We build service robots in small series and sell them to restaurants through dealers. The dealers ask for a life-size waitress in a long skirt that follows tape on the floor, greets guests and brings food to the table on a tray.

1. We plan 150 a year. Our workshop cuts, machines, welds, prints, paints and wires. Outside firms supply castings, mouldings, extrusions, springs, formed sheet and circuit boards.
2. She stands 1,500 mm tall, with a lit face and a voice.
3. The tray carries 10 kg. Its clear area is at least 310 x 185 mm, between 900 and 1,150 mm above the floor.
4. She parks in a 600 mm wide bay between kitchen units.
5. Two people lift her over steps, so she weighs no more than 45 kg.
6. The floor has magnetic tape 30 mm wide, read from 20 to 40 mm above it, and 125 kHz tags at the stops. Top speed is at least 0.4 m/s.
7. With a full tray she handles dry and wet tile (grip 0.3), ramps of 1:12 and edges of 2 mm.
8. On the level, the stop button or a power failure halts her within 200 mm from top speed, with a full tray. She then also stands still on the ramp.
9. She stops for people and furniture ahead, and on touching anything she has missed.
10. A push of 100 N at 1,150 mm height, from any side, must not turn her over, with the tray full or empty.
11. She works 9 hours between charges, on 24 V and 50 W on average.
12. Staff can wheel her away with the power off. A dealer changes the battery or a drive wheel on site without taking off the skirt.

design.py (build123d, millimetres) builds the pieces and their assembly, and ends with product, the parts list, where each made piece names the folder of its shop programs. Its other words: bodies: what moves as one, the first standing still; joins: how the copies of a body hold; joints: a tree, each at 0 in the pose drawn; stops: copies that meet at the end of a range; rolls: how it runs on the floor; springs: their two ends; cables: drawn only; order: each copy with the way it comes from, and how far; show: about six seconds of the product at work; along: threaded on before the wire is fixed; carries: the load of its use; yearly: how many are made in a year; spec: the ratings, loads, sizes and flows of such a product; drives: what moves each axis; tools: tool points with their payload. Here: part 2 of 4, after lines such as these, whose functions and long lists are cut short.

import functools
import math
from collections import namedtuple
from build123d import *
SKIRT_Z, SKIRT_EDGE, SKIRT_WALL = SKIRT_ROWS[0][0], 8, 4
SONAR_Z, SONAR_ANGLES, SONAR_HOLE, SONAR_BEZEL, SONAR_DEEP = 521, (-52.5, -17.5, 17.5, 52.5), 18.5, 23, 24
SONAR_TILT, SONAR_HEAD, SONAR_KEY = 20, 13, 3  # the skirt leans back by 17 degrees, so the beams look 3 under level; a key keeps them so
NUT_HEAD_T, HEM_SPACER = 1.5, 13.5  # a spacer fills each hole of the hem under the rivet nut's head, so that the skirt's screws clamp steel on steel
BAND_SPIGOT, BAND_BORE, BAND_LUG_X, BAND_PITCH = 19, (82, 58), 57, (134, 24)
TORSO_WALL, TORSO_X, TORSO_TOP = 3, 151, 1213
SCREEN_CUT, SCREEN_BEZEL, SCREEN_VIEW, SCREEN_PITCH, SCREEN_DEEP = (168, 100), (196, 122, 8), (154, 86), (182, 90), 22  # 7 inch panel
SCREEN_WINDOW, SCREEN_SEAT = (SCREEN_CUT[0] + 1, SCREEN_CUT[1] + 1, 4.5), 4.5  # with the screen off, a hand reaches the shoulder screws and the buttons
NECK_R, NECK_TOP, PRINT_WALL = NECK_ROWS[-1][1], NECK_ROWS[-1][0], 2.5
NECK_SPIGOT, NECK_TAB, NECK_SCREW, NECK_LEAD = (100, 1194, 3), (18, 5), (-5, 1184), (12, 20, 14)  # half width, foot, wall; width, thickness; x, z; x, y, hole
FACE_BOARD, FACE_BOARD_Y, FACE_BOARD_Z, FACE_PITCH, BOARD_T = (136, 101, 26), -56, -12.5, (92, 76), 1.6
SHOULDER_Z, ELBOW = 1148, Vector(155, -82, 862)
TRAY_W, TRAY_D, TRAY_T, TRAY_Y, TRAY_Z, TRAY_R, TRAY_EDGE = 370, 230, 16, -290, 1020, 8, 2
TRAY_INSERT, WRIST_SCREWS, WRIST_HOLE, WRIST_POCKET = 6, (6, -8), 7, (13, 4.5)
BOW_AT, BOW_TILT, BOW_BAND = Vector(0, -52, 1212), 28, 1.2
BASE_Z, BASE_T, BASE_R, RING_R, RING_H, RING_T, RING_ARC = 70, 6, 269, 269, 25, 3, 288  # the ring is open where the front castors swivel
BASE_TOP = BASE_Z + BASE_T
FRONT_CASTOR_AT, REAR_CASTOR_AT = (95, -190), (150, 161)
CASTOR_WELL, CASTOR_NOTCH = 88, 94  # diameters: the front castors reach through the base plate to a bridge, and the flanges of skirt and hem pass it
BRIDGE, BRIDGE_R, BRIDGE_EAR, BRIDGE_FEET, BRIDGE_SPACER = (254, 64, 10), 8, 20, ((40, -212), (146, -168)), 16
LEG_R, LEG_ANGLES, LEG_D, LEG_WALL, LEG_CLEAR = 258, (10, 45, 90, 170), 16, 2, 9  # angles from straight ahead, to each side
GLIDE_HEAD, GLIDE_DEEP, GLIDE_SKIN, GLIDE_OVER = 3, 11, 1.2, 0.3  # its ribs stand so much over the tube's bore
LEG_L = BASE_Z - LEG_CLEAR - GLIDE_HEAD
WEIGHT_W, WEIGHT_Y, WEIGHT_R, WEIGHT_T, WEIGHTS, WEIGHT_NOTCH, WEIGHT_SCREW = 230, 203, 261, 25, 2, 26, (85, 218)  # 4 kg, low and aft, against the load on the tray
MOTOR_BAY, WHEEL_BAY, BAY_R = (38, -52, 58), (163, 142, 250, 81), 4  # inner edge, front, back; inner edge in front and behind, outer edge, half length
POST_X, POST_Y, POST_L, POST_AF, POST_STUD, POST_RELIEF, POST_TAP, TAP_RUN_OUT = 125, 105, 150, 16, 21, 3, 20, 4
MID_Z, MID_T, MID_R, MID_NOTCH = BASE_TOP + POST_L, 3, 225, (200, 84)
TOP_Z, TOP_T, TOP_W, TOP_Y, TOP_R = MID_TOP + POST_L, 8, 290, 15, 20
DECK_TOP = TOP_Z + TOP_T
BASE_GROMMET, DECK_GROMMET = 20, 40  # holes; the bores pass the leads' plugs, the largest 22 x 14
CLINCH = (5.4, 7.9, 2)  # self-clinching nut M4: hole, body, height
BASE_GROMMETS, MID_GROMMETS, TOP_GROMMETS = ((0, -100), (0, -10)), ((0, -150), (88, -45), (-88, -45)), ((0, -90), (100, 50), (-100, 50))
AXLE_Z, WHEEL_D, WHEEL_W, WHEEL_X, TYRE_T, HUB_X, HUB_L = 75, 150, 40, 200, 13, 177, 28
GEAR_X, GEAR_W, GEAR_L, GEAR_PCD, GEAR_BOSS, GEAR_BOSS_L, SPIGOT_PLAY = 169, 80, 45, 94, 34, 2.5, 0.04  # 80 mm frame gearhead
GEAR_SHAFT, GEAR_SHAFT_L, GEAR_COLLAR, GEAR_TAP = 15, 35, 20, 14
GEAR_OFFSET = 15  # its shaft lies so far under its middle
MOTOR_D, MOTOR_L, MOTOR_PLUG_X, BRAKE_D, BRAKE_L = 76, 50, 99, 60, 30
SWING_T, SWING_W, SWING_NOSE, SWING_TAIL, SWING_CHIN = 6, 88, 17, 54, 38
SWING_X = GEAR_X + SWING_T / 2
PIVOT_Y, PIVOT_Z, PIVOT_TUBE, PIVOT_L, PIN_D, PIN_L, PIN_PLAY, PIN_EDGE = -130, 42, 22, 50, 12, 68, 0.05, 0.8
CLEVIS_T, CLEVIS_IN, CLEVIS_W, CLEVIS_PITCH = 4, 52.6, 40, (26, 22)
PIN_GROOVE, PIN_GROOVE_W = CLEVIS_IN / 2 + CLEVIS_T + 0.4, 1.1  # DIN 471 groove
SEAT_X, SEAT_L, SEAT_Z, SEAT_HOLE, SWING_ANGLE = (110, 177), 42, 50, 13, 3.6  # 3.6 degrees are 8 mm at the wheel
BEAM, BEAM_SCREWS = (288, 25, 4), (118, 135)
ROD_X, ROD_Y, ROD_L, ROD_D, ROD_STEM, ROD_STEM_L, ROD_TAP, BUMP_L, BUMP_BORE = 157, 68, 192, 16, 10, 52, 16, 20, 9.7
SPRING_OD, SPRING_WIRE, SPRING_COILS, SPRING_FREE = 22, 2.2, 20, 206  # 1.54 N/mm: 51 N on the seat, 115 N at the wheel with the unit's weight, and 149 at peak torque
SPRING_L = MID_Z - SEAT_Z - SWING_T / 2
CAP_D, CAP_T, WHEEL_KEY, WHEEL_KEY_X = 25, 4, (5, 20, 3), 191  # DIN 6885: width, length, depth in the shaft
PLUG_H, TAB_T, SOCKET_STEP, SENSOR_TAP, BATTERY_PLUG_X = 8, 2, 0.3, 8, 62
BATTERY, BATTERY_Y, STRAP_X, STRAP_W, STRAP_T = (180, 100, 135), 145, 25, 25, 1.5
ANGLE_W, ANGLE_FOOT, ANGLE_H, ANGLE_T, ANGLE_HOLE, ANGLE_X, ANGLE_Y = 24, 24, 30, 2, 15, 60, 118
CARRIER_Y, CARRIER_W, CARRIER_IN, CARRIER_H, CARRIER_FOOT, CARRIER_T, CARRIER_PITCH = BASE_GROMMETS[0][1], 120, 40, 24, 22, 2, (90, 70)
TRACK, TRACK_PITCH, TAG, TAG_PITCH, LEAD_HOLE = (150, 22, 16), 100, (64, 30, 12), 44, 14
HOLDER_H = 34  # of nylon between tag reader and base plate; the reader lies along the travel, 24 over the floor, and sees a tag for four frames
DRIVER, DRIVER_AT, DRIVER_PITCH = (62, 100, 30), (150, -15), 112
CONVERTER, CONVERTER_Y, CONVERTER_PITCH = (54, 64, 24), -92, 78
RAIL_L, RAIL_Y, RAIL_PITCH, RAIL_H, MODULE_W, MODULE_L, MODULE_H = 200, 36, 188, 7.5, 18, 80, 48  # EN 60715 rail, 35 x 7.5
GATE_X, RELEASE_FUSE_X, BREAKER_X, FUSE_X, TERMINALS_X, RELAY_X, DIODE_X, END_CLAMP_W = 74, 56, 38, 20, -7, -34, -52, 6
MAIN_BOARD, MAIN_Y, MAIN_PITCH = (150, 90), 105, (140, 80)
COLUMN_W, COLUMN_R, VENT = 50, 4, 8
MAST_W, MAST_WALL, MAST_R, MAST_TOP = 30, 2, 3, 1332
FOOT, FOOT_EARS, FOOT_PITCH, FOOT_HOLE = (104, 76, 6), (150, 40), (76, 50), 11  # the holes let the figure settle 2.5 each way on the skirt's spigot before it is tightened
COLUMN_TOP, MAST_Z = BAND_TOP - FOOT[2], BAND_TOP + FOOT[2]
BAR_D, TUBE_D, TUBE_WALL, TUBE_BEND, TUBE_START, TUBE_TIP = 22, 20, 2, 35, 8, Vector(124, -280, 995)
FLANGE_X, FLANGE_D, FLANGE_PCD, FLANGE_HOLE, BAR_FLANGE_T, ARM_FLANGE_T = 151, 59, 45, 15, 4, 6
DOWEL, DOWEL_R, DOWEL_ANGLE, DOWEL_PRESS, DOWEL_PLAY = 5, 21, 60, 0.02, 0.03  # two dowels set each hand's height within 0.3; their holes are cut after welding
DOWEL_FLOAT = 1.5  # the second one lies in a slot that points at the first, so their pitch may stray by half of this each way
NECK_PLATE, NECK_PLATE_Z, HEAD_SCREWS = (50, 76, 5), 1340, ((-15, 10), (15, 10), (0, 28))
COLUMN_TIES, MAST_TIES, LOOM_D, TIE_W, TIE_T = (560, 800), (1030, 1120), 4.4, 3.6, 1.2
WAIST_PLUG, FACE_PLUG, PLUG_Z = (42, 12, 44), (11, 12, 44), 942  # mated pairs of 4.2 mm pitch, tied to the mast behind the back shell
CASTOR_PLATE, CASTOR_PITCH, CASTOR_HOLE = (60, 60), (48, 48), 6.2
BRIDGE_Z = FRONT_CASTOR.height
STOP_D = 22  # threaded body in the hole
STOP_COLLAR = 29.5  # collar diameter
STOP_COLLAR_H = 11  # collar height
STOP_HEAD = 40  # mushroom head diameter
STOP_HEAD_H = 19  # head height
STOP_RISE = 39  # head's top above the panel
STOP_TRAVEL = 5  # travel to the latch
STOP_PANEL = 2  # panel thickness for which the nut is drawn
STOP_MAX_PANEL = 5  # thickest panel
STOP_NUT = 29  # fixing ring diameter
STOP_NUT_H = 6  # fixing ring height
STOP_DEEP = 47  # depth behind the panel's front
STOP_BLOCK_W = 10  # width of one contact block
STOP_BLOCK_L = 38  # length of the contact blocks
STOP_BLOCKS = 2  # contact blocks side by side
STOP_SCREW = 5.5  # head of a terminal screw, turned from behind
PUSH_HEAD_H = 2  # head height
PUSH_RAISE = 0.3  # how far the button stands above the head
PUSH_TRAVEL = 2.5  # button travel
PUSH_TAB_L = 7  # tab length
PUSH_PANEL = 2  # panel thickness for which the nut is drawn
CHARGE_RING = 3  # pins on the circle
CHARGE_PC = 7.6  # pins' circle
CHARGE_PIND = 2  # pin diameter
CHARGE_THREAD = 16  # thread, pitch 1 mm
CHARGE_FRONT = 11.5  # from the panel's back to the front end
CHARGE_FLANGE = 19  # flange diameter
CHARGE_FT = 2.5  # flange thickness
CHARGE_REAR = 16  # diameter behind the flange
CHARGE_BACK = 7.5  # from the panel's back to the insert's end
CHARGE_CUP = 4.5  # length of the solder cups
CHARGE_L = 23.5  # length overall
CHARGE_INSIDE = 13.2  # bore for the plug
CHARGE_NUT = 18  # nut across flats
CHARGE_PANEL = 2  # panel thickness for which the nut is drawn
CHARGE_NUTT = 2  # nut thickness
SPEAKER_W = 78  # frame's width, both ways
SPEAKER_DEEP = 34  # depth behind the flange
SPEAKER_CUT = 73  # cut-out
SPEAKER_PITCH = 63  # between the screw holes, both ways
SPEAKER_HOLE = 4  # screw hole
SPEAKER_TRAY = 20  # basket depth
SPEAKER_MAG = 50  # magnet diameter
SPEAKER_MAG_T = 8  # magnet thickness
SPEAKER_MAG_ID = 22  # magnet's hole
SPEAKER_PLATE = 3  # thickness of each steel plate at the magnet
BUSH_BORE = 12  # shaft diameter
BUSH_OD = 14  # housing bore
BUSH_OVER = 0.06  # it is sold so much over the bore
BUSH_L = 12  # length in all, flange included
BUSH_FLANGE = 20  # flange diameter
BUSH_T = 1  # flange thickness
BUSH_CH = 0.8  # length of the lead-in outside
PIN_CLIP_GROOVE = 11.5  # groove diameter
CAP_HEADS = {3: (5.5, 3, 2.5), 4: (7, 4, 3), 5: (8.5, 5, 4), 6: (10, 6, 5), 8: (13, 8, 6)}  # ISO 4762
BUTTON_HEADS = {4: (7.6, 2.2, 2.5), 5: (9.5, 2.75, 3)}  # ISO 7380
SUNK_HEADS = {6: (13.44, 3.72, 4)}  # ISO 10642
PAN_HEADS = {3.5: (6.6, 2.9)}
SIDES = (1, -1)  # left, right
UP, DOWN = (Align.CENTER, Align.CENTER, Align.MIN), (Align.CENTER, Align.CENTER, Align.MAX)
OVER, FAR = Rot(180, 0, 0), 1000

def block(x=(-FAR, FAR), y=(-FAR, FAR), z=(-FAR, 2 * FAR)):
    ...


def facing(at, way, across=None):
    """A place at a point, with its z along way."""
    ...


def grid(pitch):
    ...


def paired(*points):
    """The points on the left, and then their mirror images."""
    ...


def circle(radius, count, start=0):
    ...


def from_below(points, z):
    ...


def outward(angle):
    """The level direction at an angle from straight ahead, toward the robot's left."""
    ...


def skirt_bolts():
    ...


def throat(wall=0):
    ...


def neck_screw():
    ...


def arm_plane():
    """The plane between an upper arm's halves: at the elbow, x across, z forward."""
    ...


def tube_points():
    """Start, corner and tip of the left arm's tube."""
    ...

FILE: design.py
def make_bow_band():
    with BuildPart() as band:
        add(throat(-BOW_BAND) - throat())
        with Locations(Pos(0, 0, TORSO_TOP + 22) * Rot(16, 0, 0)):  # it dips to the knot
            Box(200, 200, 13, mode=Mode.INTERSECT)
    return band.part


def make_bow():
    front = Pos(BOW_AT) * Rot(90 - BOW_TILT, 0, 0)
    with BuildPart() as wing:
        for out, drop, high, thick in ((4, 0, 6, 3.5), (18, 7, 14, 5), (34, 16, 23, 6), (46, 21, 24, 4.5), (51, 22, 19, 2)):
            with BuildSketch(Plane((out, -drop, 7), x_dir=(0, 1, 0), z_dir=(1, 0, 0))):
                Ellipse(high, thick)
        loft()
        with BuildSketch(Plane.XY.offset(1.5)):  # tail
            Polygon((1, -2), (2, -58), (17, -104), (46, -68), (12, -2), align=None)
        extrude(amount=2)
        mirror(about=Plane.YZ)
    with BuildPart() as bow:
        with BuildSketch(front * Pos(0, 2, -3)):  # knot
            RectangleRounded(16, 22, 5)
        extrude(amount=16)
        add(front * wing.part)
        add(throat(-BOW_BAND), mode=Mode.SUBTRACT)
    return bow.part


# ---------------------------------------------------------------- Chassis
def drilled(*patterns):
    """Round holes as a sketch. A pattern is a diameter and its points."""
    with BuildSketch() as holes:
        for d, points in patterns:
            with Locations(*points):
                Circle(d / 2)
    return holes.sketch


def posts():
    return grid((2 * POST_X, 2 * POST_Y))


def castor_screws(at):
    return [(x + u, y + v) for x, y in paired(at) for u, v in grid(CASTOR_PITCH)]


def legs():
    return paired(*[tuple(outward(angle) * LEG_R)[:2] for angle in LEG_ANGLES])


def clevis_screws():
    return [(side * SWING_X + x, PIVOT_Y + y) for side in SIDES for x, y in grid(CLEVIS_PITCH)]


def carrier_screws():
    return [(x, CARRIER_Y + y) for x, y in grid(CARRIER_PITCH)]


def angle_places():
    """Each battery angle has its back on the pack, and its x pointing away from it."""
    ends = [Pos(x, BATTERY_Y + y, BASE_TOP) * Rot(0, 0, math.copysign(90, y)) for x, y in grid((2 * ANGLE_X, BATTERY[1]))]
    return ends + [Pos(side * BATTERY[0] / 2, ANGLE_Y, BASE_TOP) * Rot(0, 0, 90 - side * 90) for side in SIDES]


def angle_screws():
    return [tuple((place * Pos(ANGLE_HOLE, 0)).position)[:2] for place in angle_places()]


def rods():
    return [(side * ROD_X, ROD_Y) for side in SIDES]


def tag_screws():
    return [(0, BASE_GROMMETS[1][1] + side * TAG_PITCH / 2) for side in SIDES]


def make_base_plate():
    inner, front, back = MOTOR_BAY
    nose, tail, far, half = WHEEL_BAY
    with BuildSketch() as bays:
        Polygon((inner, front), (nose, front), (nose, -half), (far, -half), (far, half), (tail, half), (tail, back), (inner, back), align=None)
        fillet(bays.vertices(), BAY_R)
        mirror(about=Plane.YZ)
    with BuildPart() as plate:
        with BuildSketch():
            Circle(BASE_R)
            add(bays.sketch, mode=Mode.SUBTRACT)
            with Locations(*[(x, BATTERY_Y + y) for x, y in grid((2 * STRAP_X, BATTERY[1] + 5))]):  # for the battery straps
                RectangleRounded(STRAP_W + 5, 5, 2, mode=Mode.SUBTRACT)
            add(drilled((9, posts()), (6.6, skirt_bolts()), (4.5, tag_screws()), (BASE_GROMMET, BASE_GROMMETS), (CASTOR_WELL, paired(FRONT_CASTOR_AT))), mode=Mode.SUBTRACT)
            add(drilled((6, castor_screws(REAR_CASTOR_AT) + clevis_screws() + paired(*BRIDGE_FEET, WEIGHT_SCREW)), (5, carrier_screws() + angle_screws())), mode=Mode.SUBTRACT)  # tapped
        extrude(amount=BASE_T)
    return plate.part


def make_skirt_ring():
    with BuildPart() as ring:
        with BuildSketch(Plane.XZ):
            with Locations((RING_R, 0)):
                Rectangle(RING_T, RING_H, align=(Align.MAX, Align.MIN))
        revolve(axis=Axis.Z, revolution_arc=RING_ARC)
    return ring.part


def make_anti_tip_leg():
    return sleeve(LEG_D, LEG_D - 2 * LEG_WALL, LEG_L, 0)


def make_glide():
    """A tube plug, from the tube's end."""
    bore = LEG_D / 2 - LEG_WALL
    with BuildPart() as glide:
        Cylinder(LEG_D / 2, GLIDE_HEAD, align=UP)
        fillet(glide.edges().group_by(Axis.Z)[-1], GLIDE_SKIN)
        Cylinder(bore - GLIDE_SKIN, GLIDE_DEEP, align=DOWN)
        with Locations(*[(0, 0, -k * GLIDE_DEEP / 4.6) for k in range(1, 5)]):  # ribs, which fold over in the tube
            Cylinder(bore + GLIDE_OVER / 2, 0.9, align=UP)
        Cylinder(bore - 2 * GLIDE_SKIN, GLIDE_DEEP, align=DOWN, mode=Mode.SUBTRACT)
    return glide.part


def make_castor_bridge():
    ear_x, ear_y = BRIDGE_FEET[1]
    with BuildPart() as bridge:
        with BuildSketch():
            with Locations((0, FRONT_CASTOR_AT[1])):
                RectangleRounded(*BRIDGE[:2], BRIDGE_R)
            with Locations((0, ear_y)):
                SlotCenterToCenter(2 * ear_x, BRIDGE_EAR)
            add(drilled((6.6, paired(*BRIDGE_FEET))), mode=Mode.SUBTRACT)
            add(drilled((6, castor_screws(FRONT_CASTOR_AT))), mode=Mode.SUBTRACT)  # tapped
        extrude(amount=BRIDGE[2])
    return bridge.part


def make_bridge_spacer():
    return sleeve(BRIDGE_SPACER, 6.6, BRIDGE_Z - BASE_TOP)


def make_counterweight():
    with BuildPart() as weight:
        with BuildSketch() as outline:
            Circle(WEIGHT_R)
            with Locations((0, WEIGHT_Y)):
                Rectangle(WEIGHT_W, WEIGHT_R, align=(Align.CENTER, Align.MIN), mode=Mode.INTERSECT)
            with Locations(*legs(), *skirt_bolts()):  # it clears the hindmost legs and skirt screw
                Circle(WEIGHT_NOTCH / 2, mode=Mode.SUBTRACT)
            fillet([v for v in outline.vertices() if abs(v.X) > WEIGHT_SCREW[0]], 5)
        extrude(amount=WEIGHT_T)
        with Locations(*from_below(paired(WEIGHT_SCREW), 0)):
            CounterSinkHole(3.3, SUNK_HEADS[6][0] / 2, counter_sink_angle=90)
    return weight.part


def make_post():
    with BuildPart() as post:
        with BuildSketch():
            RegularPolygon(POST_AF / 2, 6, major_radius=False)
        extrude(amount=POST_L)
        with BuildSketch(Plane.XZ):  # M8 tapped hole in the foot, and the ends' chamfers
            Polygon((4, 0), (POST_AF / 2 - 0.5, 0), (POST_AF / 2 + 1.5, 2), (POST_AF / 2 + 1.5, POST_L - 2), (POST_AF / 2 - 0.5, POST_L), (0, POST_L), (0, POST_TAP), (4, POST_TAP), align=None)
        revolve(axis=Axis.Z, mode=Mode.INTERSECT)
        with BuildSketch(Plane.XZ.shift_origin((0, 0, POST_L))):
            Polygon((0, 0), (3.1, 0), (3.1, POST_RELIEF), (4, POST_RELIEF), (4, POST_STUD - 1), (3, POST_STUD), (0, POST_STUD), align=None)
        revolve(axis=Axis.Z)
        with Locations((0, 0, POST_TAP)):
            Cylinder(3.4, TAP_RUN_OUT, align=UP, mode=Mode.SUBTRACT)
    return post.part


def deck_screws():
    """Where drivers, converter and rail are screwed to the middle deck."""
    drivers = [(x, DRIVER_AT[1] + y) for x, y in grid((2 * DRIVER_AT[0], DRIVER_PITCH))]
    return drivers + [(side * pitch / 2, y) for pitch, y in ((CONVERTER_PITCH, CONVERTER_Y), (RAIL_PITCH, RAIL_Y)) for side in SIDES]


def make_middle_deck():
    with BuildPart() as deck:
        with BuildSketch() as outline:
            Circle(MID_R)
            with Locations((0, MID_NOTCH[1])):  # the battery is lifted out here
                Rectangle(MID_NOTCH[0], MID_R, align=(Align.CENTER, Align.MIN), mode=Mode.SUBTRACT)
            fillet([v for v in outline.vertices() if v.Y > 1], 10)
            add(drilled((9, posts()), (6.6, rods()), (DECK_GROMMET, MID_GROMMETS), (CLINCH[0], deck_screws())), mode=Mode.SUBTRACT)
        extrude(amount=MID_T)
    return deck.part


def board_posts():
    return [(x, MAIN_Y + y) for x, y in grid(MAIN_PITCH)]


def make_top_deck():
    with BuildPart() as deck:
        with BuildSketch():
            with Locations((0, TOP_Y)):
                RectangleRounded(TOP_W, TOP_W, TOP_R)
            add(drilled((9, posts()), (DECK_GROMMET, TOP_GROMMETS), (VENT, [(0, 0)])), mode=Mode.SUBTRACT)
            add(drilled((3, board_posts())), mode=Mode.SUBTRACT)  # tapped
        extrude(amount=TOP_T)
    return deck.part


def bent(points, thickness, width, plane):
    """A strip whose middle follows the points, bent with an inner radius of one thickness."""
    with BuildPart() as strip:
        with BuildSketch(plane):
            with BuildLine():
                FilletPolyline(*points, radius=1.5 * thickness)
            trace(line_width=thickness)
        extrude(amount=width / 2, both=True)
    return strip.part


def make_battery_angle():
    middle = ANGLE_T / 2
    with BuildPart() as angle:
        add(bent([(middle, ANGLE_H), (middle, middle), (ANGLE_FOOT, middle)], ANGLE_T, ANGLE_W, Plane.XZ))
        with Locations((ANGLE_HOLE, 0, 0)):
            Cylinder(2.75, 3 * ANGLE_T, mode=Mode.SUBTRACT)
    return angle.part


def sensor_screws():
    """In the carrier's floor, for the track sensor."""
    return [(side * TRACK_PITCH / 2, 0) for side in SIDES]


def make_sensor_carrier():
    low, high, wall, end = CARRIER_T / 2, CARRIER_H - CARRIER_T / 2, (CARRIER_IN + CARRIER_T) / 2, CARRIER_IN / 2 + CARRIER_T + CARRIER_FOOT
    with BuildPart() as carrier:
        add(bent([(-end, high), (-wall, high), (-wall, low), (wall, low), (wall, high), (end, high)], CARRIER_T, CARRIER_W, Plane.YZ))
        with BuildSketch():
            add(drilled((5.5, grid(CARRIER_PITCH)), (4.5, sensor_screws()), (LEAD_HOLE, [(0, 0)])))
        extrude(amount=CARRIER_H, mode=Mode.SUBTRACT)
    return carrier.part


def make_tag_holder():
    length, width, _ = TAG
    with BuildPart() as holder:
        with BuildSketch():
            RectangleRounded(length, width, 3)
            RectangleRounded(length - 2 * PRINT_WALL, width - 2 * PRINT_WALL, 1, mode=Mode.SUBTRACT)
            with GridLocations(TAG_PITCH + 4, 0, 2, 1):  # screw pillars
                RectangleRounded(14, 10, 3)
            with GridLocations(TAG_PITCH, 0, 2, 1):
                Circle(2.25, mode=Mode.SUBTRACT)
        extrude(amount=HOLDER_H)
    return holder.part


# ---------------------------------------------------------------- Drive units
def on_axle(side, x):
    """A place on the wheels' axis: z points outward, x up."""
    return facing((side * x, 0, AXLE_Z), (side, 0, 0), (0, 0, 1))


def on_pivot(side, offset, way=1):
    return facing((side * SWING_X + offset, PIVOT_Y, PIVOT_Z), (way, 0, 0), (0, way, 0))


def turned(profile):
    """A round piece from its section: points of radius and length."""
    with BuildPart() as piece:
        with BuildSketch(Plane.XZ):
            Polygon(*profile, align=None)
        revolve(axis=Axis.Z)
    return piece.part


def sleeve(outer, bore, length, edge=0.3):
    with BuildPart() as piece:
        Cylinder(outer / 2, length, align=UP)
        Cylinder(bore / 2, length, align=UP, mode=Mode.SUBTRACT)
        if edge:
            chamfer(piece.edges().filter_by(GeomType.CIRCLE), edge)
    return piece.part


def gear_screws():
    """From the gearhead's shaft: up, and across."""
    return [(GEAR_OFFSET + up, across) for up, across in circle(GEAR_PCD / 2, 4, 45)]


def swing_threads():
    return [(across, up) for up, across in gear_screws()]


def make_swing_arm():
    pivot, root, seat = Vector(PIVOT_Y, PIVOT_Z - AXLE_Z), Vector(0, SWING_NOSE + 1 - SWING_CHIN), SEAT_Z - AXLE_Z
    with BuildPart() as arm:
        with BuildSketch() as outline:
            with Locations((0, -SWING_CHIN)):
                RectangleRounded(SWING_W, SWING_CHIN + GEAR_OFFSET + SWING_W / 2, 4, align=(Align.CENTER, Align.MIN))
                Rectangle(SWING_TAIL, 2 * (SWING_CHIN + seat), align=(Align.MIN, Align.MIN))
            SlotCenterPoint((pivot + root) / 2, pivot, 2 * SWING_NOSE)
            fillet([v for v in outline.vertices() if abs(abs(v.X) - SWING_W / 2) < 0.01 and seat < v.Y < 0], 5)
            with Locations((SWING_W / 2, seat)):  # slot for the spring seat
                Rectangle(SWING_W, SWING_T + 0.2, align=(Align.MIN, Align.CENTER), mode=Mode.SUBTRACT)
            add(drilled((GEAR_BOSS, [(0, 0)]), (PIVOT_TUBE + 0.2, [pivot])), mode=Mode.SUBTRACT)
            add(drilled((5, swing_threads())), mode=Mode.SUBTRACT)  # tapped
        extrude(amount=SWING_T)
    return arm.part


def make_pivot_tube():
    return sleeve(PIVOT_TUBE, BUSH_OD, PIVOT_L, 0.5)


def make_spring_seat():
    """From the guide rod's axis, with x pointing outward."""
    inner, outer = SEAT_X
    with BuildPart() as seat:
        with BuildSketch():
            with Locations((inner - ROD_X, SWING_W / 2 - ROD_Y)):
                RectangleRounded(outer - inner, SEAT_L, 4, align=Align.MIN)
            Circle(SEAT_HOLE / 2, mode=Mode.SUBTRACT)
            add(drilled((6, [(x - ROD_X, 0) for x in BEAM_SCREWS])), mode=Mode.SUBTRACT)  # tapped
        extrude(amount=SWING_T)
    return seat.part


def beam_screws():
    return paired(*[(x, 0) for x in BEAM_SCREWS])


def make_twist_beam():
    with BuildPart() as beam:
        with BuildSketch():
            RectangleRounded(*BEAM[:2], 4)
            add(drilled((6.6, beam_screws())), mode=Mode.SUBTRACT)
        extrude(amount=BEAM[2])
    return beam.part


def make_clevis():
    leg, pin = (CLEVIS_IN + CLEVIS_T) / 2, BASE_Z - PIVOT_Z
    with BuildPart() as clevis:
        add(bent([(-leg, pin + CLEVIS_W), (-leg, CLEVIS_T / 2), (leg, CLEVIS_T / 2), (leg, pin + CLEVIS_W)], CLEVIS_T, CLEVIS_W, Plane.XZ))
        with BuildSketch(Plane.YZ):
            Rectangle(CLEVIS_W, 2 * pin)
            with Locations((0, pin)):
                Circle(CLEVIS_W / 2)
                Circle(PIN_D / 2, mode=Mode.SUBTRACT)
        extrude(amount=CLEVIS_IN, both=True, mode=Mode.INTERSECT)
        with Locations(*grid(CLEVIS_PITCH)):
            Cylinder(3.3, 3 * CLEVIS_T, mode=Mode.SUBTRACT)
    return clevis.part


def make_pivot_pin():
    with BuildPart() as pin:
        Cylinder((PIN_D - PIN_PLAY) / 2, PIN_L)
        chamfer(pin.edges().filter_by(GeomType.CIRCLE), PIN_EDGE)
        with Locations(*[(0, 0, side * (PIN_GROOVE + PIN_GROOVE_W / 2) - PIN_GROOVE_W / 2) for side in SIDES]):
            add(sleeve(PIN_D + 1, PIN_CLIP_GROOVE, PIN_GROOVE_W, 0), mode=Mode.SUBTRACT)
    return pin.part


def make_guide_rod():
    stem = ROD_STEM / 2
    with BuildPart() as rod:
        add(turned([(0, 0), (stem - 0.3, 0), (stem, 0.3), (stem, ROD_STEM_L), (ROD_D / 2 - 0.5, ROD_STEM_L), (ROD_D / 2, ROD_STEM_L + 0.5), (ROD_D / 2, ROD_L - 1), (ROD_D / 2 - 1, ROD_L), (0, ROD_L)]))
        with Locations(Pos(0, 0, 0), Pos(0, 0, ROD_L) * OVER):  # M6 in both ends
            Cylinder(3, ROD_TAP, align=UP, mode=Mode.SUBTRACT)
            Cylinder(2.5, ROD_TAP + TAP_RUN_OUT, align=UP, mode=Mode.SUBTRACT)
    return rod.part


def make_spring():
    """The room that the coil takes, at ride height."""
    return sleeve(SPRING_OD, SPRING_OD - 2 * SPRING_WIRE, SPRING_L, 0)


def key_place(key, shaft, at):
    """The middle of a keyway's floor, on a shaft along z."""
    return facing((shaft / 2 - key[2], 0, at), (1, 0, 0), (0, 0, 1))


def make_key(key):
    with BuildPart() as piece:
        with BuildSketch():
            SlotOverall(key[1], key[0])
        extrude(amount=key[0])
    return piece.part


def hub_keyway(key, shaft):
    """DIN 6885, with 0.3 over the key."""
    return block((0, shaft / 2 - key[2] + key[0] + 0.3), (-key[0] / 2, key[0] / 2))


def make_wheel_cap():
    with BuildPart() as cap:
        with BuildSketch():
            Circle(CAP_D / 2)
            Circle(2.75, mode=Mode.SUBTRACT)
        extrude(amount=CAP_T)
    return cap.part


def make_gearmotor():
    """From the gearhead's face."""
    with BuildPart() as motor:
        with BuildSketch(Pos(GEAR_OFFSET, 0)):
            RectangleRounded(GEAR_W, GEAR_W, 6)
        extrude(amount=-GEAR_L)
        with Locations((GEAR_OFFSET, 0, -GEAR_L)):
            Cylinder(MOTOR_D / 2, MOTOR_L, align=DOWN)
        fillet(motor.edges().group_by(Axis.Z)[0], 4)
        with Locations((GEAR_OFFSET, 0, -GEAR_L - MOTOR_L)):  # spring-applied brake
            Cylinder(BRAKE_D / 2, BRAKE_L, align=DOWN)
        fillet(motor.edges().group_by(Axis.Z)[0], 3)
        Cylinder((GEAR_BOSS - SPIGOT_PLAY) / 2, GEAR_BOSS_L, align=UP)
        with Locations((GEAR_OFFSET + MOTOR_D / 2, 0, MOTOR_PLUG_X - GEAR_X)):  # socket for phases, Hall signals and brake
            Box(2 * PLUG_H, 22, 14)
        with Locations(*gear_screws()):
            Cylinder(2.75, GEAR_L, align=DOWN, mode=Mode.SUBTRACT)
        Cylinder(GEAR_COLLAR / 2 + 0.05, 40, mode=Mode.SUBTRACT)
    return motor.part


def make_gearmotor_shaft():
    collar, shoulder, r = GEAR_COLLAR / 2, HUB_X - GEAR_X, GEAR_SHAFT / 2 - 0.01
    with BuildPart() as shaft:
        add(turned([(0, -19.9), (collar, -19.9), (collar, shoulder), (r, shoulder), (r, GEAR_SHAFT_L - 1), (r - 1, GEAR_SHAFT_L), (0, GEAR_SHAFT_L)]))
        with Locations((0, 0, GEAR_SHAFT_L)):  # M5
            Cylinder(2.5, GEAR_TAP, align=DOWN, mode=Mode.SUBTRACT)
        add(key_place(WHEEL_KEY, GEAR_SHAFT, WHEEL_KEY_X - GEAR_X) * make_key(WHEEL_KEY), mode=Mode.SUBTRACT)
    return shaft.part


def make_wheel():
    """From the middle of the tread. The hub stands out toward the gearhead."""
    near, far, half, rim = HUB_X - WHEEL_X, HUB_X + HUB_L - WHEEL_X, WHEEL_W / 2, WHEEL_D / 2 - TYRE_T
    with BuildPart() as wheel:
        add(turned([(GEAR_SHAFT / 2 + 0.01, near), (15, near), (18, -7), (rim - 6, -7), (rim - 4, -half), (rim, -half), (rim, half), (rim - 4, half), (rim - 6, 0), (18, 0), (16, far), (GEAR_SHAFT / 2 + 0.01, far)]))
        with PolarLocations(39, 6):
            Cylinder(11, WHEEL_W, mode=Mode.SUBTRACT)
        add(hub_keyway(WHEEL_KEY, GEAR_SHAFT), mode=Mode.SUBTRACT)
    return wheel.part


def make_tyre():
    with BuildPart() as tyre:
        Cylinder(WHEEL_D / 2, WHEEL_W)
        fillet(tyre.edges().filter_by(GeomType.CIRCLE), 6)
        Cylinder(WHEEL_D / 2 - TYRE_T, WHEEL_W, mode=Mode.SUBTRACT)
    return tyre.part


# ---------------------------------------------------------------- Frame of the figure
def square_tube(width, corner, length):
    with BuildPart() as tube:
        with BuildSketch():
            RectangleRounded(width, width, corner)
            RectangleRounded(width - 2 * MAST_WALL, width - 2 * MAST_WALL, corner - MAST_WALL, mode=Mode.SUBTRACT)
        extrude(amount=length)
    return tube.part


def make_column():
    return square_tube(COLUMN_W, COLUMN_R, COLUMN_TOP - DECK_TOP)

def make_waist_plate():
    with BuildPart() as plate:
        with BuildSketch():
            RectangleRounded(*FOOT[:2], 8)
            add(drilled((6, grid(FOOT_PITCH))), mode=Mode.SUBTRACT)  # tapped
        extrude(amount=FOOT[2])
    return plate.part


def make_mast():
    with BuildPart() as mast:
        add(square_tube(MAST_W, MAST_R, MAST_TOP - MAST_Z))
        with Locations(Pos(0, 0, -MAST_Z) * neck_screw()):  # tapped
            Cylinder(2, NECK_TAB[1] + 2 * MAST_WALL, align=DOWN, mode=Mode.SUBTRACT)
    return mast.part


def make_mast_foot():
    with BuildPart() as foot:
        with BuildSketch():
            RectangleRounded(*FOOT[:2], 8)
            RectangleRounded(*FOOT_EARS, 6)
            add(drilled((FOOT_HOLE, grid(FOOT_PITCH)), (4.5, grid(BAND_PITCH))), mode=Mode.SUBTRACT)
        extrude(amount=FOOT[2])
    return foot.part


def make_shoulder_bar():
    return sleeve(BAR_D, BAR_D - 2 * TUBE_WALL, FLANGE_X - MAST_W / 2, 0)


def on_shoulder(side, x):
    """A place on the shoulders' axis: z points outward, x up along the upper arm."""
    return facing((side * x, 0, SHOULDER_Z), (side, 0, 0), arm_plane().y_dir)


def shoulder_screws():
    return circle(FLANGE_PCD / 2, 3)


def shoulder_dowels():
    return [circle(DOWEL_R, 1, side * DOWEL_ANGLE)[0] for side in SIDES]


def flange(thickness, hole, *dowels):
    with BuildPart() as disc:
        with BuildSketch():
            Circle(FLANGE_D / 2)
            add(drilled((FLANGE_HOLE, [(0, 0)]), (hole, shoulder_screws()), *dowels), mode=Mode.SUBTRACT)
        extrude(amount=thickness)
    return disc.part


def dowel_slot():
    with BuildSketch() as slot:
        with Locations(shoulder_dowels()[1]):
            SlotCenterToCenter(DOWEL_FLOAT, DOWEL + DOWEL_PLAY, rotation=90)
    return slot.sketch


def make_shoulder_flange():
    with BuildPart() as disc:
        add(flange(BAR_FLANGE_T, 6.6, (DOWEL + DOWEL_PLAY, shoulder_dowels()[:1])))
        extrude(dowel_slot(), amount=BAR_FLANGE_T, mode=Mode.SUBTRACT)
    return disc.part


def make_arm_flange():
    return flange(ARM_FLANGE_T, 6, (DOWEL - DOWEL_PRESS, shoulder_dowels()))  # tapped


def tube_legs():
    """The lengths from the arm tube's corner to its two ends, and the angle that it is bent by."""
    start, corner, tip = tube_points()
    return (corner - start).length, (tip - corner).length, (corner - start).get_angle(tip - corner)


def tube_place(side):
    start, corner, tip = (Vector(side * p.X, p.Y, p.Z) for p in tube_points())
    return facing(start, (corner - start).cross(tip - corner), corner - start)


def make_arm_tube():
    upper, lower, angle = tube_legs()
    with BuildPart() as tube:
        with BuildLine() as path:
            FilletPolyline((0, 0), (upper, 0), Vector(upper, 0) + Vector(lower, 0).rotate(Axis.Z, angle), radius=TUBE_BEND)
        with BuildSketch(Plane.YZ):
            Circle(TUBE_D / 2)
            Circle(TUBE_D / 2 - TUBE_WALL, mode=Mode.SUBTRACT)
        sweep(path=path.line)
    return tube.part


def wrist_cut():
    """A wrist block's length along its axis, from the tube's tip to the tray plate, and the angle of its mitre."""
    _, corner, tip = tube_points()
    rise = (tip - corner).normalized().Z
    return (TRAY_Z - tip.Z) / rise, math.degrees(math.acos(rise))


def wrist_place(side):
    """At the tube's tip: z along the tube, x toward the block's long side, which lies low."""
    _, corner, tip = (Vector(side * p.X, p.Y, p.Z) for p in tube_points())
    way = (tip - corner).normalized()
    return facing(tip, way, way * way.Z - Vector(0, 0, 1))


def wrist_holes(places=WRIST_SCREWS):
    """Places along a wrist block's level face."""
    length, mitre = wrist_cut()
    return [Pos(0, 0, length) * Rot(0, -mitre, 0) * Pos(x, 0) for x in places]


def make_wrist_block():
    """Welded on the tube, with the bead dressed flush. The welded arm lies on this face while its dowel holes are reamed, so that it comes out level."""
    with BuildPart() as wrist:
        Cylinder(TUBE_D / 2, wrist_cut()[0] + TUBE_D, align=UP)
        split(bisect_by=Plane(wrist_holes([0])[0]), keep=Keep.BOTTOM)
        with Locations(*wrist_holes()):  # tapped
            Cylinder(2.5, 3 * TUBE_D, mode=Mode.SUBTRACT)
    return wrist.part


def make_neck_plate():
    with BuildPart() as plate:
        with BuildSketch():
            RectangleRounded(*NECK_PLATE[:2], 6)
            add(drilled((5, HEAD_SCREWS)), mode=Mode.SUBTRACT)  # tapped
        extrude(amount=NECK_PLATE[2])
    return plate.part


# ---------------------------------------------------------------- Electrics
def make_main_board():
    with BuildPart() as board:
        with BuildSketch():
            RectangleRounded(*MAIN_BOARD, 3)
            add(drilled((3.2, grid(MAIN_PITCH))), mode=Mode.SUBTRACT)
        extrude(amount=BOARD_T)
    return board.part


def make_battery():
    with BuildPart() as pack:
        Box(*BATTERY, align=UP)
        fillet(pack.edges().filter_by(Axis.Z), 6)
        with Locations(*[(side * BATTERY_PLUG_X, 0, BATTERY[2]) for side in SIDES]):  # XT60 sockets: load and charge
            Box(9, 17, PLUG_H, align=UP)
    return pack.part


def make_strap():
    depth, height = BATTERY[1], BATTERY[2] + BASE_T
    with BuildPart() as strap:
        with BuildSketch(Plane.YZ):
            RectangleRounded(depth + 2 * STRAP_T, height + 2 * STRAP_T, STRAP_T)
            with Locations((0, height / 2 + STRAP_T)):  # the hook-and-loop ends lie over each other
                Rectangle(0.7 * depth, 2 * STRAP_T)
            Rectangle(depth, height, mode=Mode.SUBTRACT)
        extrude(amount=STRAP_W / 2, both=True)
    return strap.part


def flanged_case(size, pitch):
    """A finned case with a screw tab at each end of its length, and three sockets on its top."""
    with BuildPart() as case:
        with BuildSketch():
            RectangleRounded(size[0], pitch + 12, 3)
            add(drilled((4.5, [(0, side * pitch / 2) for side in SIDES])), mode=Mode.SUBTRACT)
        extrude(amount=TAB_T)
        Box(*size, align=UP)
        with Locations(*[(side * (size[0] / 2 - x), 0, size[2]) for side in SIDES for x in (3.5, 8.5, 13.5)]):
            Box(2.5, size[1], 12, mode=Mode.SUBTRACT)
        with Locations(*[(0, k * size[1] * SOCKET_STEP, size[2]) for k in (-1, 0, 1)]):
            Box(20, 11, PLUG_H, align=UP)
    return case.part


def make_driver():
    return flanged_case(DRIVER, DRIVER_PITCH)


def make_converter():
    return flanged_case(CONVERTER, CONVERTER_PITCH)


def make_rail():
    with BuildPart() as rail:
        with BuildSketch(Plane.YZ):
            Polygon((0, 0), (13.5, 0), (13.5, RAIL_H - 1), (17.5, RAIL_H - 1), (17.5, RAIL_H), (12.5, RAIL_H), (12.5, 1), (0, 1), align=None)
            mirror(about=Plane.YZ)
        extrude(amount=RAIL_L / 2, both=True)
        with Locations(*[(side * RAIL_PITCH / 2, 0) for side in SIDES]):
            Cylinder(2.25, 4, mode=Mode.SUBTRACT)
    return rail.part


def rail_module(width, nose):
    """A case that clips over the rail's lips; z = 0 is the top of the rail."""
    with BuildPart() as module:
        with BuildSketch(Plane.YZ):
            Polygon((0, 0), (17.5, 0), (17.5, -1), (16.9, -1), (17.5, -3), (18.7, -3), (18.7, 8), (20, 8), (20, -3), (MODULE_L / 2, -3), (MODULE_L / 2, MODULE_H - 14), (22.5, MODULE_H - 14),
                    (22.5, nose), (0, nose), align=None)
            mirror(about=Plane.YZ)
        extrude(amount=width / 2, both=True)
        with Locations(*[(x * MODULE_W, side * 32, MODULE_H - 14) for side in SIDES for x in ([0] if width <= MODULE_W else [-0.5, 0.5])]):  # terminal screws
            Cylinder(min(3.5, width / 3), 6, mode=Mode.SUBTRACT)
    return module.part


def make_breaker():
    with BuildPart() as breaker:
        add(rail_module(MODULE_W, MODULE_H))
        with Locations(Pos(0, 4, MODULE_H) * Rot(-30, 0, 0)):  # toggle
            Box(10, 5, 22)
    return breaker.part


def make_fuse():
    with BuildPart() as fuse:
        add(rail_module(MODULE_W, MODULE_H))
        with Locations((0, 0, MODULE_H)):  # the cartridge's drawer
            Box(13, 38, 6)
    return fuse.part


def make_relay():
    return rail_module(MODULE_W, MODULE_H + 10)


def make_diode():
    return rail_module(MODULE_W, MODULE_H - 4)


def make_terminals():
    return rail_module(2 * MODULE_W, MODULE_H - 10)


def make_end_clamp():
    return rail_module(END_CLAMP_W, MODULE_H - 10)


def floor_sensor(size, pitch):
    """From its top, which has two M4 holes."""
    with BuildPart() as sensor:
        Box(*size, align=DOWN)
        fillet(sensor.edges().filter_by(Axis.Z), 3)
        with Locations(*[(side * pitch / 2, 0) for side in SIDES]):
            Cylinder(2, SENSOR_TAP, align=DOWN, mode=Mode.SUBTRACT)
    return sensor.part


def make_sonar(tilt):
    r, catch = SONAR_HOLE / 2 - 0.05, SKIRT_WALL + 0.8
    with BuildPart() as sonar:
        add(turned([(0, -SONAR_DEEP), (r - 1, -SONAR_DEEP), (r, 2 - SONAR_DEEP), (r, 0), (SONAR_BEZEL / 2, 0), (SONAR_BEZEL / 2 - 0.5, 1.5), (8.5, 2), (8, -4), (0, -4)]))
        with Locations(Pos(0, 0, -0.5) * Rot(tilt, 0, 0)):  # the head, turned down by the tilt
            Cylinder(SONAR_HEAD / 2, 7, align=DOWN)
        with Locations((0, SONAR_HOLE / 2, 0)):  # key
            Cylinder(SONAR_KEY / 2 - 0.1, catch, align=DOWN)
        with BuildSketch(Plane.XZ) as clips:  # two clips catch behind the skirt's wall
            Polygon((r - 1, -catch), (r - 1, -catch - 6), (r - 0.3, -catch - 6), (r + 0.6, -catch - 1), (r + 0.6, -catch), align=None)
            mirror(about=Plane.YZ)
        extrude(clips.sketch, amount=2, both=True)
    return sonar.part


def make_screen():
    with BuildPart() as screen:
        with BuildSketch():
            RectangleRounded(*SCREEN_BEZEL[:2], 8)
        extrude(amount=SCREEN_BEZEL[2])
        fillet(screen.edges().group_by(Axis.Z)[-1], 2)
        with BuildSketch():
            RectangleRounded(*SCREEN_CUT, 5)
        extrude(amount=-SCREEN_DEEP)
        with Locations((0, 0, SCREEN_BEZEL[2])):
            Box(*SCREEN_VIEW, 2, align=DOWN, mode=Mode.SUBTRACT)
        with Locations(*[(x, y, SCREEN_SEAT) for x, y in grid(SCREEN_PITCH)]):  # for M3, from the front
            Cylinder(1.7, 3 * SCREEN_SEAT, mode=Mode.SUBTRACT)
            Cylinder(3.1, SCREEN_SEAT, align=UP, mode=Mode.SUBTRACT)
    return screen.part


def make_screen_glass():
    with BuildPart() as glass:
        with Locations((0, 0, SCREEN_BEZEL[2] - 2)):
            Box(*SCREEN_VIEW, 1.5, align=UP)
    return glass.part


def make_grommet(hole, panel):
    with BuildPart() as grommet:
        with Locations((0, 0, -1), (0, 0, panel + 1)):
            Cylinder(hole / 2 + 1.5, 2)
        fillet(grommet.edges().filter_by(GeomType.CIRCLE), 0.8)
        Cylinder(hole / 2, panel, align=UP)
        Hole(hole / 2 - 3)
    return grommet.part


def make_connector(size):
    """Plug and socket, mated, with the latch on the side away from the mast."""
    width, depth, length = size
    with BuildPart() as pair:
        with Locations((0, depth / 2, 0)):
            Box(width, depth, 0.6 * length)
            Box(width - 2, depth - 2, length)
        with Locations((0, depth + 1, length / 4)):
            Box(4, 4, length / 3)
    return pair.part


def tie_round(corners):
    """A cable tie, drawn tight round these points; its head stands at the first."""
    with BuildPart() as tie:
        with BuildSketch():
            Polygon(*corners, align=None)
            offset(amount=TIE_T)
            with Locations(corners[0]):
                Rectangle(6.4, 4.6, align=(Align.MAX, Align.MAX))
            Polygon(*corners, align=None, mode=Mode.SUBTRACT)
        extrude(amount=TIE_W)
    return tie.part


def make_loom_tie(width):
    half = width / 2
    return tie_round([(half, -half), (half, half + LOOM_D), (-half, half + LOOM_D), (-half, -half)])


def make_plug_tie():
    half, wide, back, side, face = MAST_W / 2, WAIST_PLUG[0] / 2, MAST_W / 2 + WAIST_PLUG[1], MAST_W / 2 + FACE_PLUG[1], FACE_PLUG[0] / 2
    return tie_round([(half, -half), (side, -face), (side, face), (wide, back), (-wide, back), (-wide, half), (-half, -half)])


# ---------------------------------------------------------------- Fasteners
def shank(d, length, tip):
    return turned([(0, 0), (0, -length), (d / 2 - tip[0], -length), (d / 2, tip[1] - length), (d / 2, 0)])


def hexagon(across, height):
    with BuildPart() as prism:
        with BuildSketch():
            RegularPolygon(across / 2, 6, major_radius=False)
        extrude(amount=height)
    return prism.part


def make_cap_screw(d, length):
    head, height, socket = CAP_HEADS[d]
    with BuildPart() as screw:
        Cylinder(head / 2, height, align=UP)
        chamfer(screw.edges().group_by(Axis.Z)[-1], 0.1 * d)
        add(shank(d, length, (0.12 * d, 0.12 * d)))
        add(Pos(0, 0, 0.45 * height) * hexagon(socket, height), mode=Mode.SUBTRACT)
    return screw.part


def make_button_screw(d, length):
    head, height, socket = BUTTON_HEADS[d]
    with BuildPart() as screw:
        add(turned([(0, 0), (head / 2, 0), (head / 2, 0.1 * d), (0.8 * d, 0.3 * d), (0.43 * d, height), (0, height)]))
        add(shank(d, length, (0.12 * d, 0.12 * d)))
        add(Pos(0, 0, 0.2 * d) * hexagon(socket, height), mode=Mode.SUBTRACT)
    return screw.part


def make_sunk_screw(d, length):
    """From the head's face."""
    head, height, socket = SUNK_HEADS[d]
    with BuildPart() as screw:
        Cone(d / 2, head / 2, height, align=DOWN)
        add(shank(d, length, (0.12 * d, 0.12 * d)))
        add(Pos(0, 0, -0.6 * height) * hexagon(socket, height), mode=Mode.SUBTRACT)
    return screw.part


def make_dowel():
    with BuildPart() as dowel:
        Cylinder(DOWEL / 2, BAR_FLANGE_T + ARM_FLANGE_T, align=UP)
        chamfer(dowel.edges().filter_by(GeomType.CIRCLE), 0.5)
    return dowel.part


def make_tapping_screw(d, length):
    head, height = PAN_HEADS[d]
    with BuildPart() as screw:
        Cylinder(head / 2, height, align=UP)
        fillet(screw.edges().group_by(Axis.Z)[-1], 0.45 * height)
        add(shank(d, length, (0.4 * d, 0.8 * d)))
        with Locations(Pos(0, 0, height), Pos(0, 0, height) * Rot(0, 0, 90)):
            Box(0.55 * head, 0.2 * d, height, mode=Mode.SUBTRACT)
    return screw.part


def make_nut(d, across, height, collar=0):
    with BuildPart() as nut:
        add(hexagon(across, height))
        Cylinder(0.47 * across, collar or height, align=UP)
        Hole(d / 2)
    return nut.part


def make_washer(bore, outer, thickness):
    return sleeve(outer, bore, thickness, 0)


def make_insert(d, length):
    return turned([(d / 2, 0), (d / 2 + 0.5, 0), (d / 2 + 0.5, -length), (d / 2, -length)])


def make_clinch_nut(d):
    hole, across, height = CLINCH
    return turned([(d / 2, -0.9), (hole / 2, -0.9), (hole / 2, 0), (across / 2, 0), (across / 2, height), (d / 2, height)])


def make_rivet_nut():
    return turned([(3.6, NUT_HEAD_T), (6.5, NUT_HEAD_T), (6.5, 0), (4.5, 0), (4.5, -16.5), (3, -16.5), (3, -10), (3.6, -10)])


# ---------------------------------------------------------------- Castors, switches, loudspeaker and small parts, bought
def make_castor_plate(size):
    with BuildPart() as plate:
        with Locations((0, 0, -size.sheet / 2)):
            Box(*CASTOR_PLATE, size.sheet)
        fillet(plate.edges().filter_by(Axis.Z), 2.5 * size.sheet)
        with GridLocations(*CASTOR_PITCH, 2, 2):
            Hole(CASTOR_HOLE / 2)
        with Locations((0, 0, -size.sheet)):  # upper ball race
            Cone(0.36 * size.race, 0.46 * size.race, 0.45 * size.race_h, rotation=(180, 0, 0), align=UP)
        floor = 2 * size.sheet + size.race_h
        with Locations((0, 0, -floor - 0.2)):  # king pin, riveted under the fork
            Cylinder(size.axle / 2 + 1, floor + 0.2 - size.sheet, align=UP)
        with Locations((0, 0, -floor - 0.2)):
            Cone(0.8 * size.axle + 1, 0.6 * size.axle, 0.3 * size.axle, rotation=(180, 0, 0), align=UP)
        Cylinder(0.8 * size.axle, size.sheet, mode=Mode.SUBTRACT)  # the pin's head lies sunk in the plate
    return plate.part


def make_castor_fork(size):
    top, axle = -size.sheet - size.race_h, size.d / 2 - size.height
    with BuildPart() as fork:
        with BuildSketch(Plane.YZ):  # bent sheet: a crown and two legs
            with Locations((0, top - size.height)):
                RectangleRounded(size.hub + 2 * size.sheet, 2 * size.height, 2.5 * size.sheet)
                RectangleRounded(size.hub, 2 * size.height - 2 * size.sheet, 1.5 * size.sheet, mode=Mode.SUBTRACT)
        extrude(amount=2 * size.d, both=True)
        with BuildSketch(Plane.XZ):  # outline from the side
            with Locations((-size.trail, axle)):
                Circle(1.3 * size.axle)
            with Locations((0, top - size.race_h / 2)):
                Rectangle(size.race, size.race_h)
            make_hull()
        extrude(amount=size.d, both=True, mode=Mode.INTERSECT)
        with Locations((0, 0, top)):  # lower ball race
            Cone(size.race / 2, 0.46 * size.race, 0.5 * size.race_h, align=UP)
        with Locations((0, 0, top)):
            Cylinder(size.axle / 2 + 1.1, 3 * size.race_h, mode=Mode.SUBTRACT)
        with Locations(Location((-size.trail, 0, axle), (90, 0, 0))):
            Cylinder(size.axle / 2, size.hub + 2 * size.sheet + 1.6 * size.axle)
        for side in (-1, 1):  # bolt head and nut
            with BuildSketch(Plane((-size.trail, side * (size.hub / 2 + size.sheet), axle), (1, 0, 0), (0, side, 0))):
                RegularPolygon(0.8 * size.axle, 6, major_radius=False)
            extrude(amount=0.65 * size.axle)
    return fork.part


def make_castor_wheel(size):
    with BuildPart() as wheel:
        with Locations(Location((-size.trail, 0, size.d / 2 - size.height), (90, 0, 0))):
            Cylinder(size.d / 2, size.tread)
        fillet(wheel.edges().filter_by(GeomType.CIRCLE), 0.16 * size.tread)
        for side in (-1, 1):
            with Locations(Location((-size.trail, side * size.tread / 2, size.d / 2 - size.height), (90, 0, 0))):
                Cylinder(0.38 * size.d, 0.06 * size.tread, mode=Mode.SUBTRACT)  # the rim lies in from the tread
                Cylinder(0.33 * size.d, 0.6 * size.tread, mode=Mode.SUBTRACT)
        with Locations(Location((-size.trail, 0, size.d / 2 - size.height), (90, 0, 0))):
            Cylinder(0.9 * size.axle + 2, size.hub - 0.4)
            Cylinder(size.axle / 2 + 0.1, 2 * size.hub, mode=Mode.SUBTRACT)
    return wheel.part


def make_stop_body():
    with BuildPart() as body:
        Cylinder(STOP_COLLAR / 2, STOP_COLLAR_H, align=UP)
        fillet(body.edges().group_by(Axis.Z)[-1], 1.2)
        Cylinder(STOP_D / 2, STOP_MAX_PANEL + STOP_NUT_H + 2, rotation=(180, 0, 0), align=UP)
        with Locations((0, 0, STOP_COLLAR_H)):
            Cylinder(0.41 * STOP_D + 0.15, 2 * STOP_TRAVEL + 2, mode=Mode.SUBTRACT)  # the head's stem slides here
    return body.part


def make_stop_head():
    with BuildPart() as head:
        with Locations((0, 0, STOP_RISE - STOP_HEAD_H / 2)):
            Cylinder(STOP_HEAD / 2, STOP_HEAD_H)
        fillet(head.edges().group_by(Axis.Z)[-1], 0.5 * STOP_HEAD_H)
        fillet(head.edges().group_by(Axis.Z)[0], 1.5)
        with Locations((0, 0, STOP_COLLAR_H - 0.8)):
            Cylinder(0.41 * STOP_D, STOP_RISE - STOP_COLLAR_H - 2, align=UP)
        with BuildSketch(Plane.XY.offset(STOP_RISE)):  # arrows that show the way to turn
            for a in (0, 120, 240):
                SlotArc(CenterArc((0, 0), 0.19 * STOP_HEAD, a, 60), 0.035 * STOP_HEAD)
                with Locations(Location((0.19 * STOP_HEAD * math.cos(math.radians(a)), 0.19 * STOP_HEAD * math.sin(math.radians(a)), 0), (0, 0, a + 30))):
                    RegularPolygon(0.07 * STOP_HEAD, 3)
        extrude(amount=-0.7, mode=Mode.SUBTRACT)
    return head.part


def make_stop_nut():
    with BuildPart() as nut:
        with Locations((0, 0, -STOP_PANEL - STOP_NUT_H / 2)):
            Cylinder(STOP_NUT / 2, STOP_NUT_H)
            with PolarLocations(STOP_NUT / 2, 12):
                Cylinder(0.05 * STOP_NUT, STOP_NUT_H, mode=Mode.SUBTRACT)
            Cylinder(STOP_D / 2, STOP_NUT_H, mode=Mode.SUBTRACT)
    return nut.part


def make_stop_contacts():
    top = -STOP_MAX_PANEL - STOP_NUT_H - 2
    with BuildPart() as contacts:
        with Locations((0, 0, top - 3)):
            Box(STOP_COLLAR, STOP_COLLAR, 6)  # coupling on the body's end
        fillet(contacts.edges().filter_by(Axis.Z), 2)
        with Locations((0, 0, (top - 6 - STOP_DEEP) / 2)):
            with GridLocations(STOP_BLOCK_W, 0, STOP_BLOCKS, 1):
                Box(STOP_BLOCK_W - 0.3, STOP_BLOCK_L, STOP_DEEP + top - 6)
        with GridLocations(STOP_BLOCK_W, STOP_BLOCK_L, STOP_BLOCKS, 2):
            with Locations((0, 0, 8 - STOP_DEEP)):
                Box(4.5, 12, 4.5, mode=Mode.SUBTRACT)  # the wire goes in at the block's end
        with GridLocations(STOP_BLOCK_W, STOP_BLOCK_L - 10, STOP_BLOCKS, 2):
            with Locations((0, 0, -STOP_DEEP)):
                Cylinder(STOP_SCREW / 2 + 0.5, 6, mode=Mode.SUBTRACT)
            with Locations((0, 0, 2.2 - STOP_DEEP)):
                Cylinder(STOP_SCREW / 2, 2.4)  # terminal screw, sunk
            with Locations((0, 0, 1 - STOP_DEEP)):
                Box(STOP_SCREW, 1, 1.6, mode=Mode.SUBTRACT)
    return contacts.part


def make_push_body(size):
    with BuildPart() as body:
        with Locations((0, 0, PUSH_HEAD_H / 2)):
            Cylinder(size.head / 2, PUSH_HEAD_H)
        chamfer(body.edges().sort_by(Axis.Z)[-1], 0.8)
        with Locations((0, 0, -size.thread / 2)):
            Cylinder(size.barrel / 2, size.thread)
        with Locations((0, 0, -size.depth / 2)):
            Cylinder(size.barrel / 2 - 1, size.depth)  # plastic switch block
        with Locations(*[(x, y, -size.depth - PUSH_TAB_L / 2) for x, y in size.tabs]):
            Box(0.5, 2.8, PUSH_TAB_L)
        with Locations(*[Location((x, y, -size.depth - PUSH_TAB_L + 2), (0, 90, 0)) for x, y in size.tabs]):
            Cylinder(0.6, 1, mode=Mode.SUBTRACT)
        for ring in size.rings:  # light ring round the button
            with Locations((0, 0, PUSH_HEAD_H)):
                Cylinder(ring / 2, 0.5, mode=Mode.SUBTRACT)
        with Locations((0, 0, PUSH_HEAD_H - 2.6 - PUSH_TRAVEL)):
            Cylinder(size.button / 2 + 0.1, 9, align=UP, mode=Mode.SUBTRACT)
    return body.part


def make_push_button(size):
    with BuildPart() as button:
        with Locations((0, 0, PUSH_HEAD_H - 2.5)):
            Cylinder(size.button / 2, 2.5 + PUSH_RAISE, align=UP)
        fillet(button.edges().sort_by(Axis.Z)[-1], 0.25)
    return button.part


def make_push_nut(size):
    with BuildPart() as nut:
        with BuildSketch(Plane.XY.offset(-PUSH_PANEL)):
            RegularPolygon(size.nut / 2, 6, major_radius=False)
            Circle(size.barrel / 2 + 0.04, mode=Mode.SUBTRACT)
        extrude(amount=-3)
    return nut.part


def make_charge_shell():
    with BuildPart() as shell:
        with BuildSketch(Plane.XY.offset(-CHARGE_BACK)):
            Circle(CHARGE_REAR / 2)
        extrude(amount=CHARGE_BACK)
        with BuildSketch(Plane.XY.offset(-CHARGE_FT)):
            Circle(CHARGE_FLANGE / 2)
        extrude(amount=CHARGE_FT)
        with BuildSketch():
            Circle(CHARGE_THREAD / 2)
        extrude(amount=CHARGE_FRONT)
        chamfer(shell.faces().sort_by(Axis.Z)[-1].edges(), 0.4)
        Cylinder(CHARGE_INSIDE / 2, 3 * CHARGE_L, mode=Mode.SUBTRACT)
        with Locations((0, CHARGE_INSIDE / 2, 0)):  # the slot for the plug's key
            Box(2.2, 1.2, CHARGE_FRONT + 1, align=UP, mode=Mode.SUBTRACT)
    return shell.part


def make_charge_insert():
    with BuildPart() as insert:
        with Locations((0, 0, -CHARGE_BACK)):
            Cylinder(CHARGE_INSIDE / 2 + 0.02, CHARGE_BACK + 1, align=UP)
        with PolarLocations(CHARGE_PC / 2, CHARGE_RING, start_angle=90 + 180 / CHARGE_RING):
            Cylinder(CHARGE_PIND / 2 - 0.01, 3 * CHARGE_L, mode=Mode.SUBTRACT)
    return insert.part


def make_charge_pins():
    with BuildPart() as pins:
        with BuildSketch(Plane.XY.offset(-CHARGE_BACK - CHARGE_CUP)) as ends:
            with PolarLocations(CHARGE_PC / 2, CHARGE_RING, start_angle=90 + 180 / CHARGE_RING):
                Circle(CHARGE_PIND / 2)
        extrude(amount=CHARGE_L - 2)
        chamfer(pins.faces().group_by(Axis.Z)[-1].edges(), 0.2 * CHARGE_PIND)
        with BuildSketch(Plane.XY.offset(-CHARGE_BACK - CHARGE_CUP)):  # hollow ends for the solder
            with PolarLocations(CHARGE_PC / 2, CHARGE_RING, start_angle=90 + 180 / CHARGE_RING):
                Circle(0.32 * CHARGE_PIND)
        extrude(amount=CHARGE_CUP - 0.5, mode=Mode.SUBTRACT)
    return pins.part


def make_charge_nut():
    with BuildPart() as nut:
        with BuildSketch(Plane.XY.offset(CHARGE_PANEL)):
            RegularPolygon(CHARGE_NUT / 2, 6, major_radius=False)
            Circle(CHARGE_THREAD / 2 + 0.04, mode=Mode.SUBTRACT)
        extrude(amount=CHARGE_NUTT)
    return nut.part


def make_speaker_frame():
    a, b = SPEAKER_CUT / 2 - 1.5, min(SPEAKER_MAG / 2 + 3, SPEAKER_CUT / 2 - 2)
    with BuildPart() as frame:
        with BuildSketch(Plane.XZ):  # 0.8 mm sheet, pressed to a bowl
            with BuildLine():
                Polyline((0, -SPEAKER_TRAY), (b, -SPEAKER_TRAY), (a + 0.9, 0), (a + 0.9, 0.8), (a, 0.8), (b - 0.9, -SPEAKER_TRAY + 0.8), (0, -SPEAKER_TRAY + 0.8), close=True)
            make_face()
        revolve(axis=Axis.Z)
        with PolarLocations((a + b) / 2, 4):
            with Locations((0, 0, -SPEAKER_TRAY * 0.48)):
                Box(12, SPEAKER_CUT * 0.42, SPEAKER_TRAY * 0.5, mode=Mode.SUBTRACT)  # windows behind the cone
        with BuildSketch():
            with BuildSketch(mode=Mode.PRIVATE) as rounds:
                Circle(SPEAKER_W / 2)
                with GridLocations(SPEAKER_PITCH, SPEAKER_PITCH, 2, 2):
                    Circle(SPEAKER_HOLE)
            make_hull(rounds.sketch.edges())
            Circle(a, mode=Mode.SUBTRACT)
            with GridLocations(SPEAKER_PITCH, SPEAKER_PITCH, 2, 2):
                Circle(SPEAKER_HOLE / 2, mode=Mode.SUBTRACT)
        extrude(amount=0.8)
        with Locations((0, 0, -SPEAKER_TRAY), (0, 0, -SPEAKER_TRAY - SPEAKER_PLATE - SPEAKER_MAG_T)):
            Cylinder(SPEAKER_MAG / 2 - 1, SPEAKER_PLATE, align=DOWN)
        with Locations((0, 0, -SPEAKER_TRAY)):
            Cylinder(SPEAKER_MAG_ID / 2 - 2, SPEAKER_DEEP - SPEAKER_TRAY, align=DOWN)  # the pole
    return frame.part


def make_speaker_magnet():
    with BuildPart() as magnet:
        with Locations((0, 0, -SPEAKER_TRAY - SPEAKER_PLATE)):
            Cylinder(SPEAKER_MAG / 2, SPEAKER_MAG_T, align=DOWN)
            Cylinder(SPEAKER_MAG_ID / 2, SPEAKER_MAG_T, align=DOWN, mode=Mode.SUBTRACT)
        chamfer(magnet.edges().filter_by(GeomType.CIRCLE), 0.5)
    return magnet.part


def make_speaker_cone():
    a, c, low, roll = SPEAKER_CUT / 2 - 1.5, SPEAKER_MAG_ID / 2 - 1.4, -SPEAKER_TRAY + 2.5, 0.08 * SPEAKER_W
    with BuildPart() as cone:
        with BuildSketch(Plane.XZ):  # edge, half-round roll, cone and dust cap: one curve drawn twice, 0.4 mm apart
            with BuildLine():
                for z in (0.8, 1.2):
                    Line((a + 1.5, z), (a - 0.5, z))
                    ThreePointArc((a - 0.5, z), (a - 0.5 - roll / 2, z + 0.35 * roll), (a - 0.5 - roll, z))
                    Line((a - 0.5 - roll, z), (c, low + z))
                    ThreePointArc((c, low + z), (c / 2, low + z + 0.26 * c), (0, low + z + 0.35 * c))
                Line((a + 1.5, 0.8), (a + 1.5, 1.2))
                Line((0, low + 0.35 * c + 0.8), (0, low + 0.35 * c + 1.2))
            make_face()
        revolve(axis=Axis.Z)
        with BuildSketch(Plane.XY.offset(0.8)):  # the card ring that holds the edge down
            Circle(SPEAKER_W / 2 - 0.5)
            Circle(a + 0.5, mode=Mode.SUBTRACT)
            with GridLocations(SPEAKER_PITCH, SPEAKER_PITCH, 2, 2):
                Circle(SPEAKER_HOLE, mode=Mode.SUBTRACT)
        extrude(amount=1.2)
    return cone.part


def make_speaker_terminals():
    inner = SPEAKER_MAG / 2 - 0.9
    long = min(SPEAKER_CUT / 2 - 0.8, SPEAKER_MAG / 2 + 8) - inner  # so that the tags pass the cut-out
    with BuildPart() as terminals:
        with Locations((0, -inner, -SPEAKER_TRAY)):
            Box(10, 2.8, 1, align=(Align.CENTER, Align.MAX, Align.MAX))  # fibre board under the bowl's floor
        with Locations((-3, -inner, -SPEAKER_TRAY - 1), (3, -inner, -SPEAKER_TRAY - 1)):
            Box(2.4, long, 0.5, align=(Align.CENTER, Align.MAX, Align.MAX))
    return terminals.part


def make_bush():
    with BuildPart() as bush:
        with Locations((0, 0, BUSH_T - BUSH_L)):
            Cylinder((BUSH_OD + BUSH_OVER) / 2, BUSH_L, align=UP)
        chamfer(bush.edges().filter_by(GeomType.CIRCLE).sort_by(Axis.Z)[0], BUSH_CH, BUSH_CH * math.tan(math.radians(30)), reference=bush.faces().filter_by(GeomType.CYLINDER)[0])
        Cylinder(BUSH_FLANGE / 2, BUSH_T, align=UP)
        Cylinder(BUSH_BORE / 2, 3 * BUSH_L, mode=Mode.SUBTRACT)
        rims = bush.edges().filter_by(GeomType.CIRCLE)
        chamfer(rims.group_by(Axis.Z)[-1].sort_by(SortBy.RADIUS)[0], 0.3 * BUSH_T)
        fillet(rims.group_by(Axis.Z)[-1].sort_by(SortBy.RADIUS)[-1], 0.2 * BUSH_T)
    return bush.part
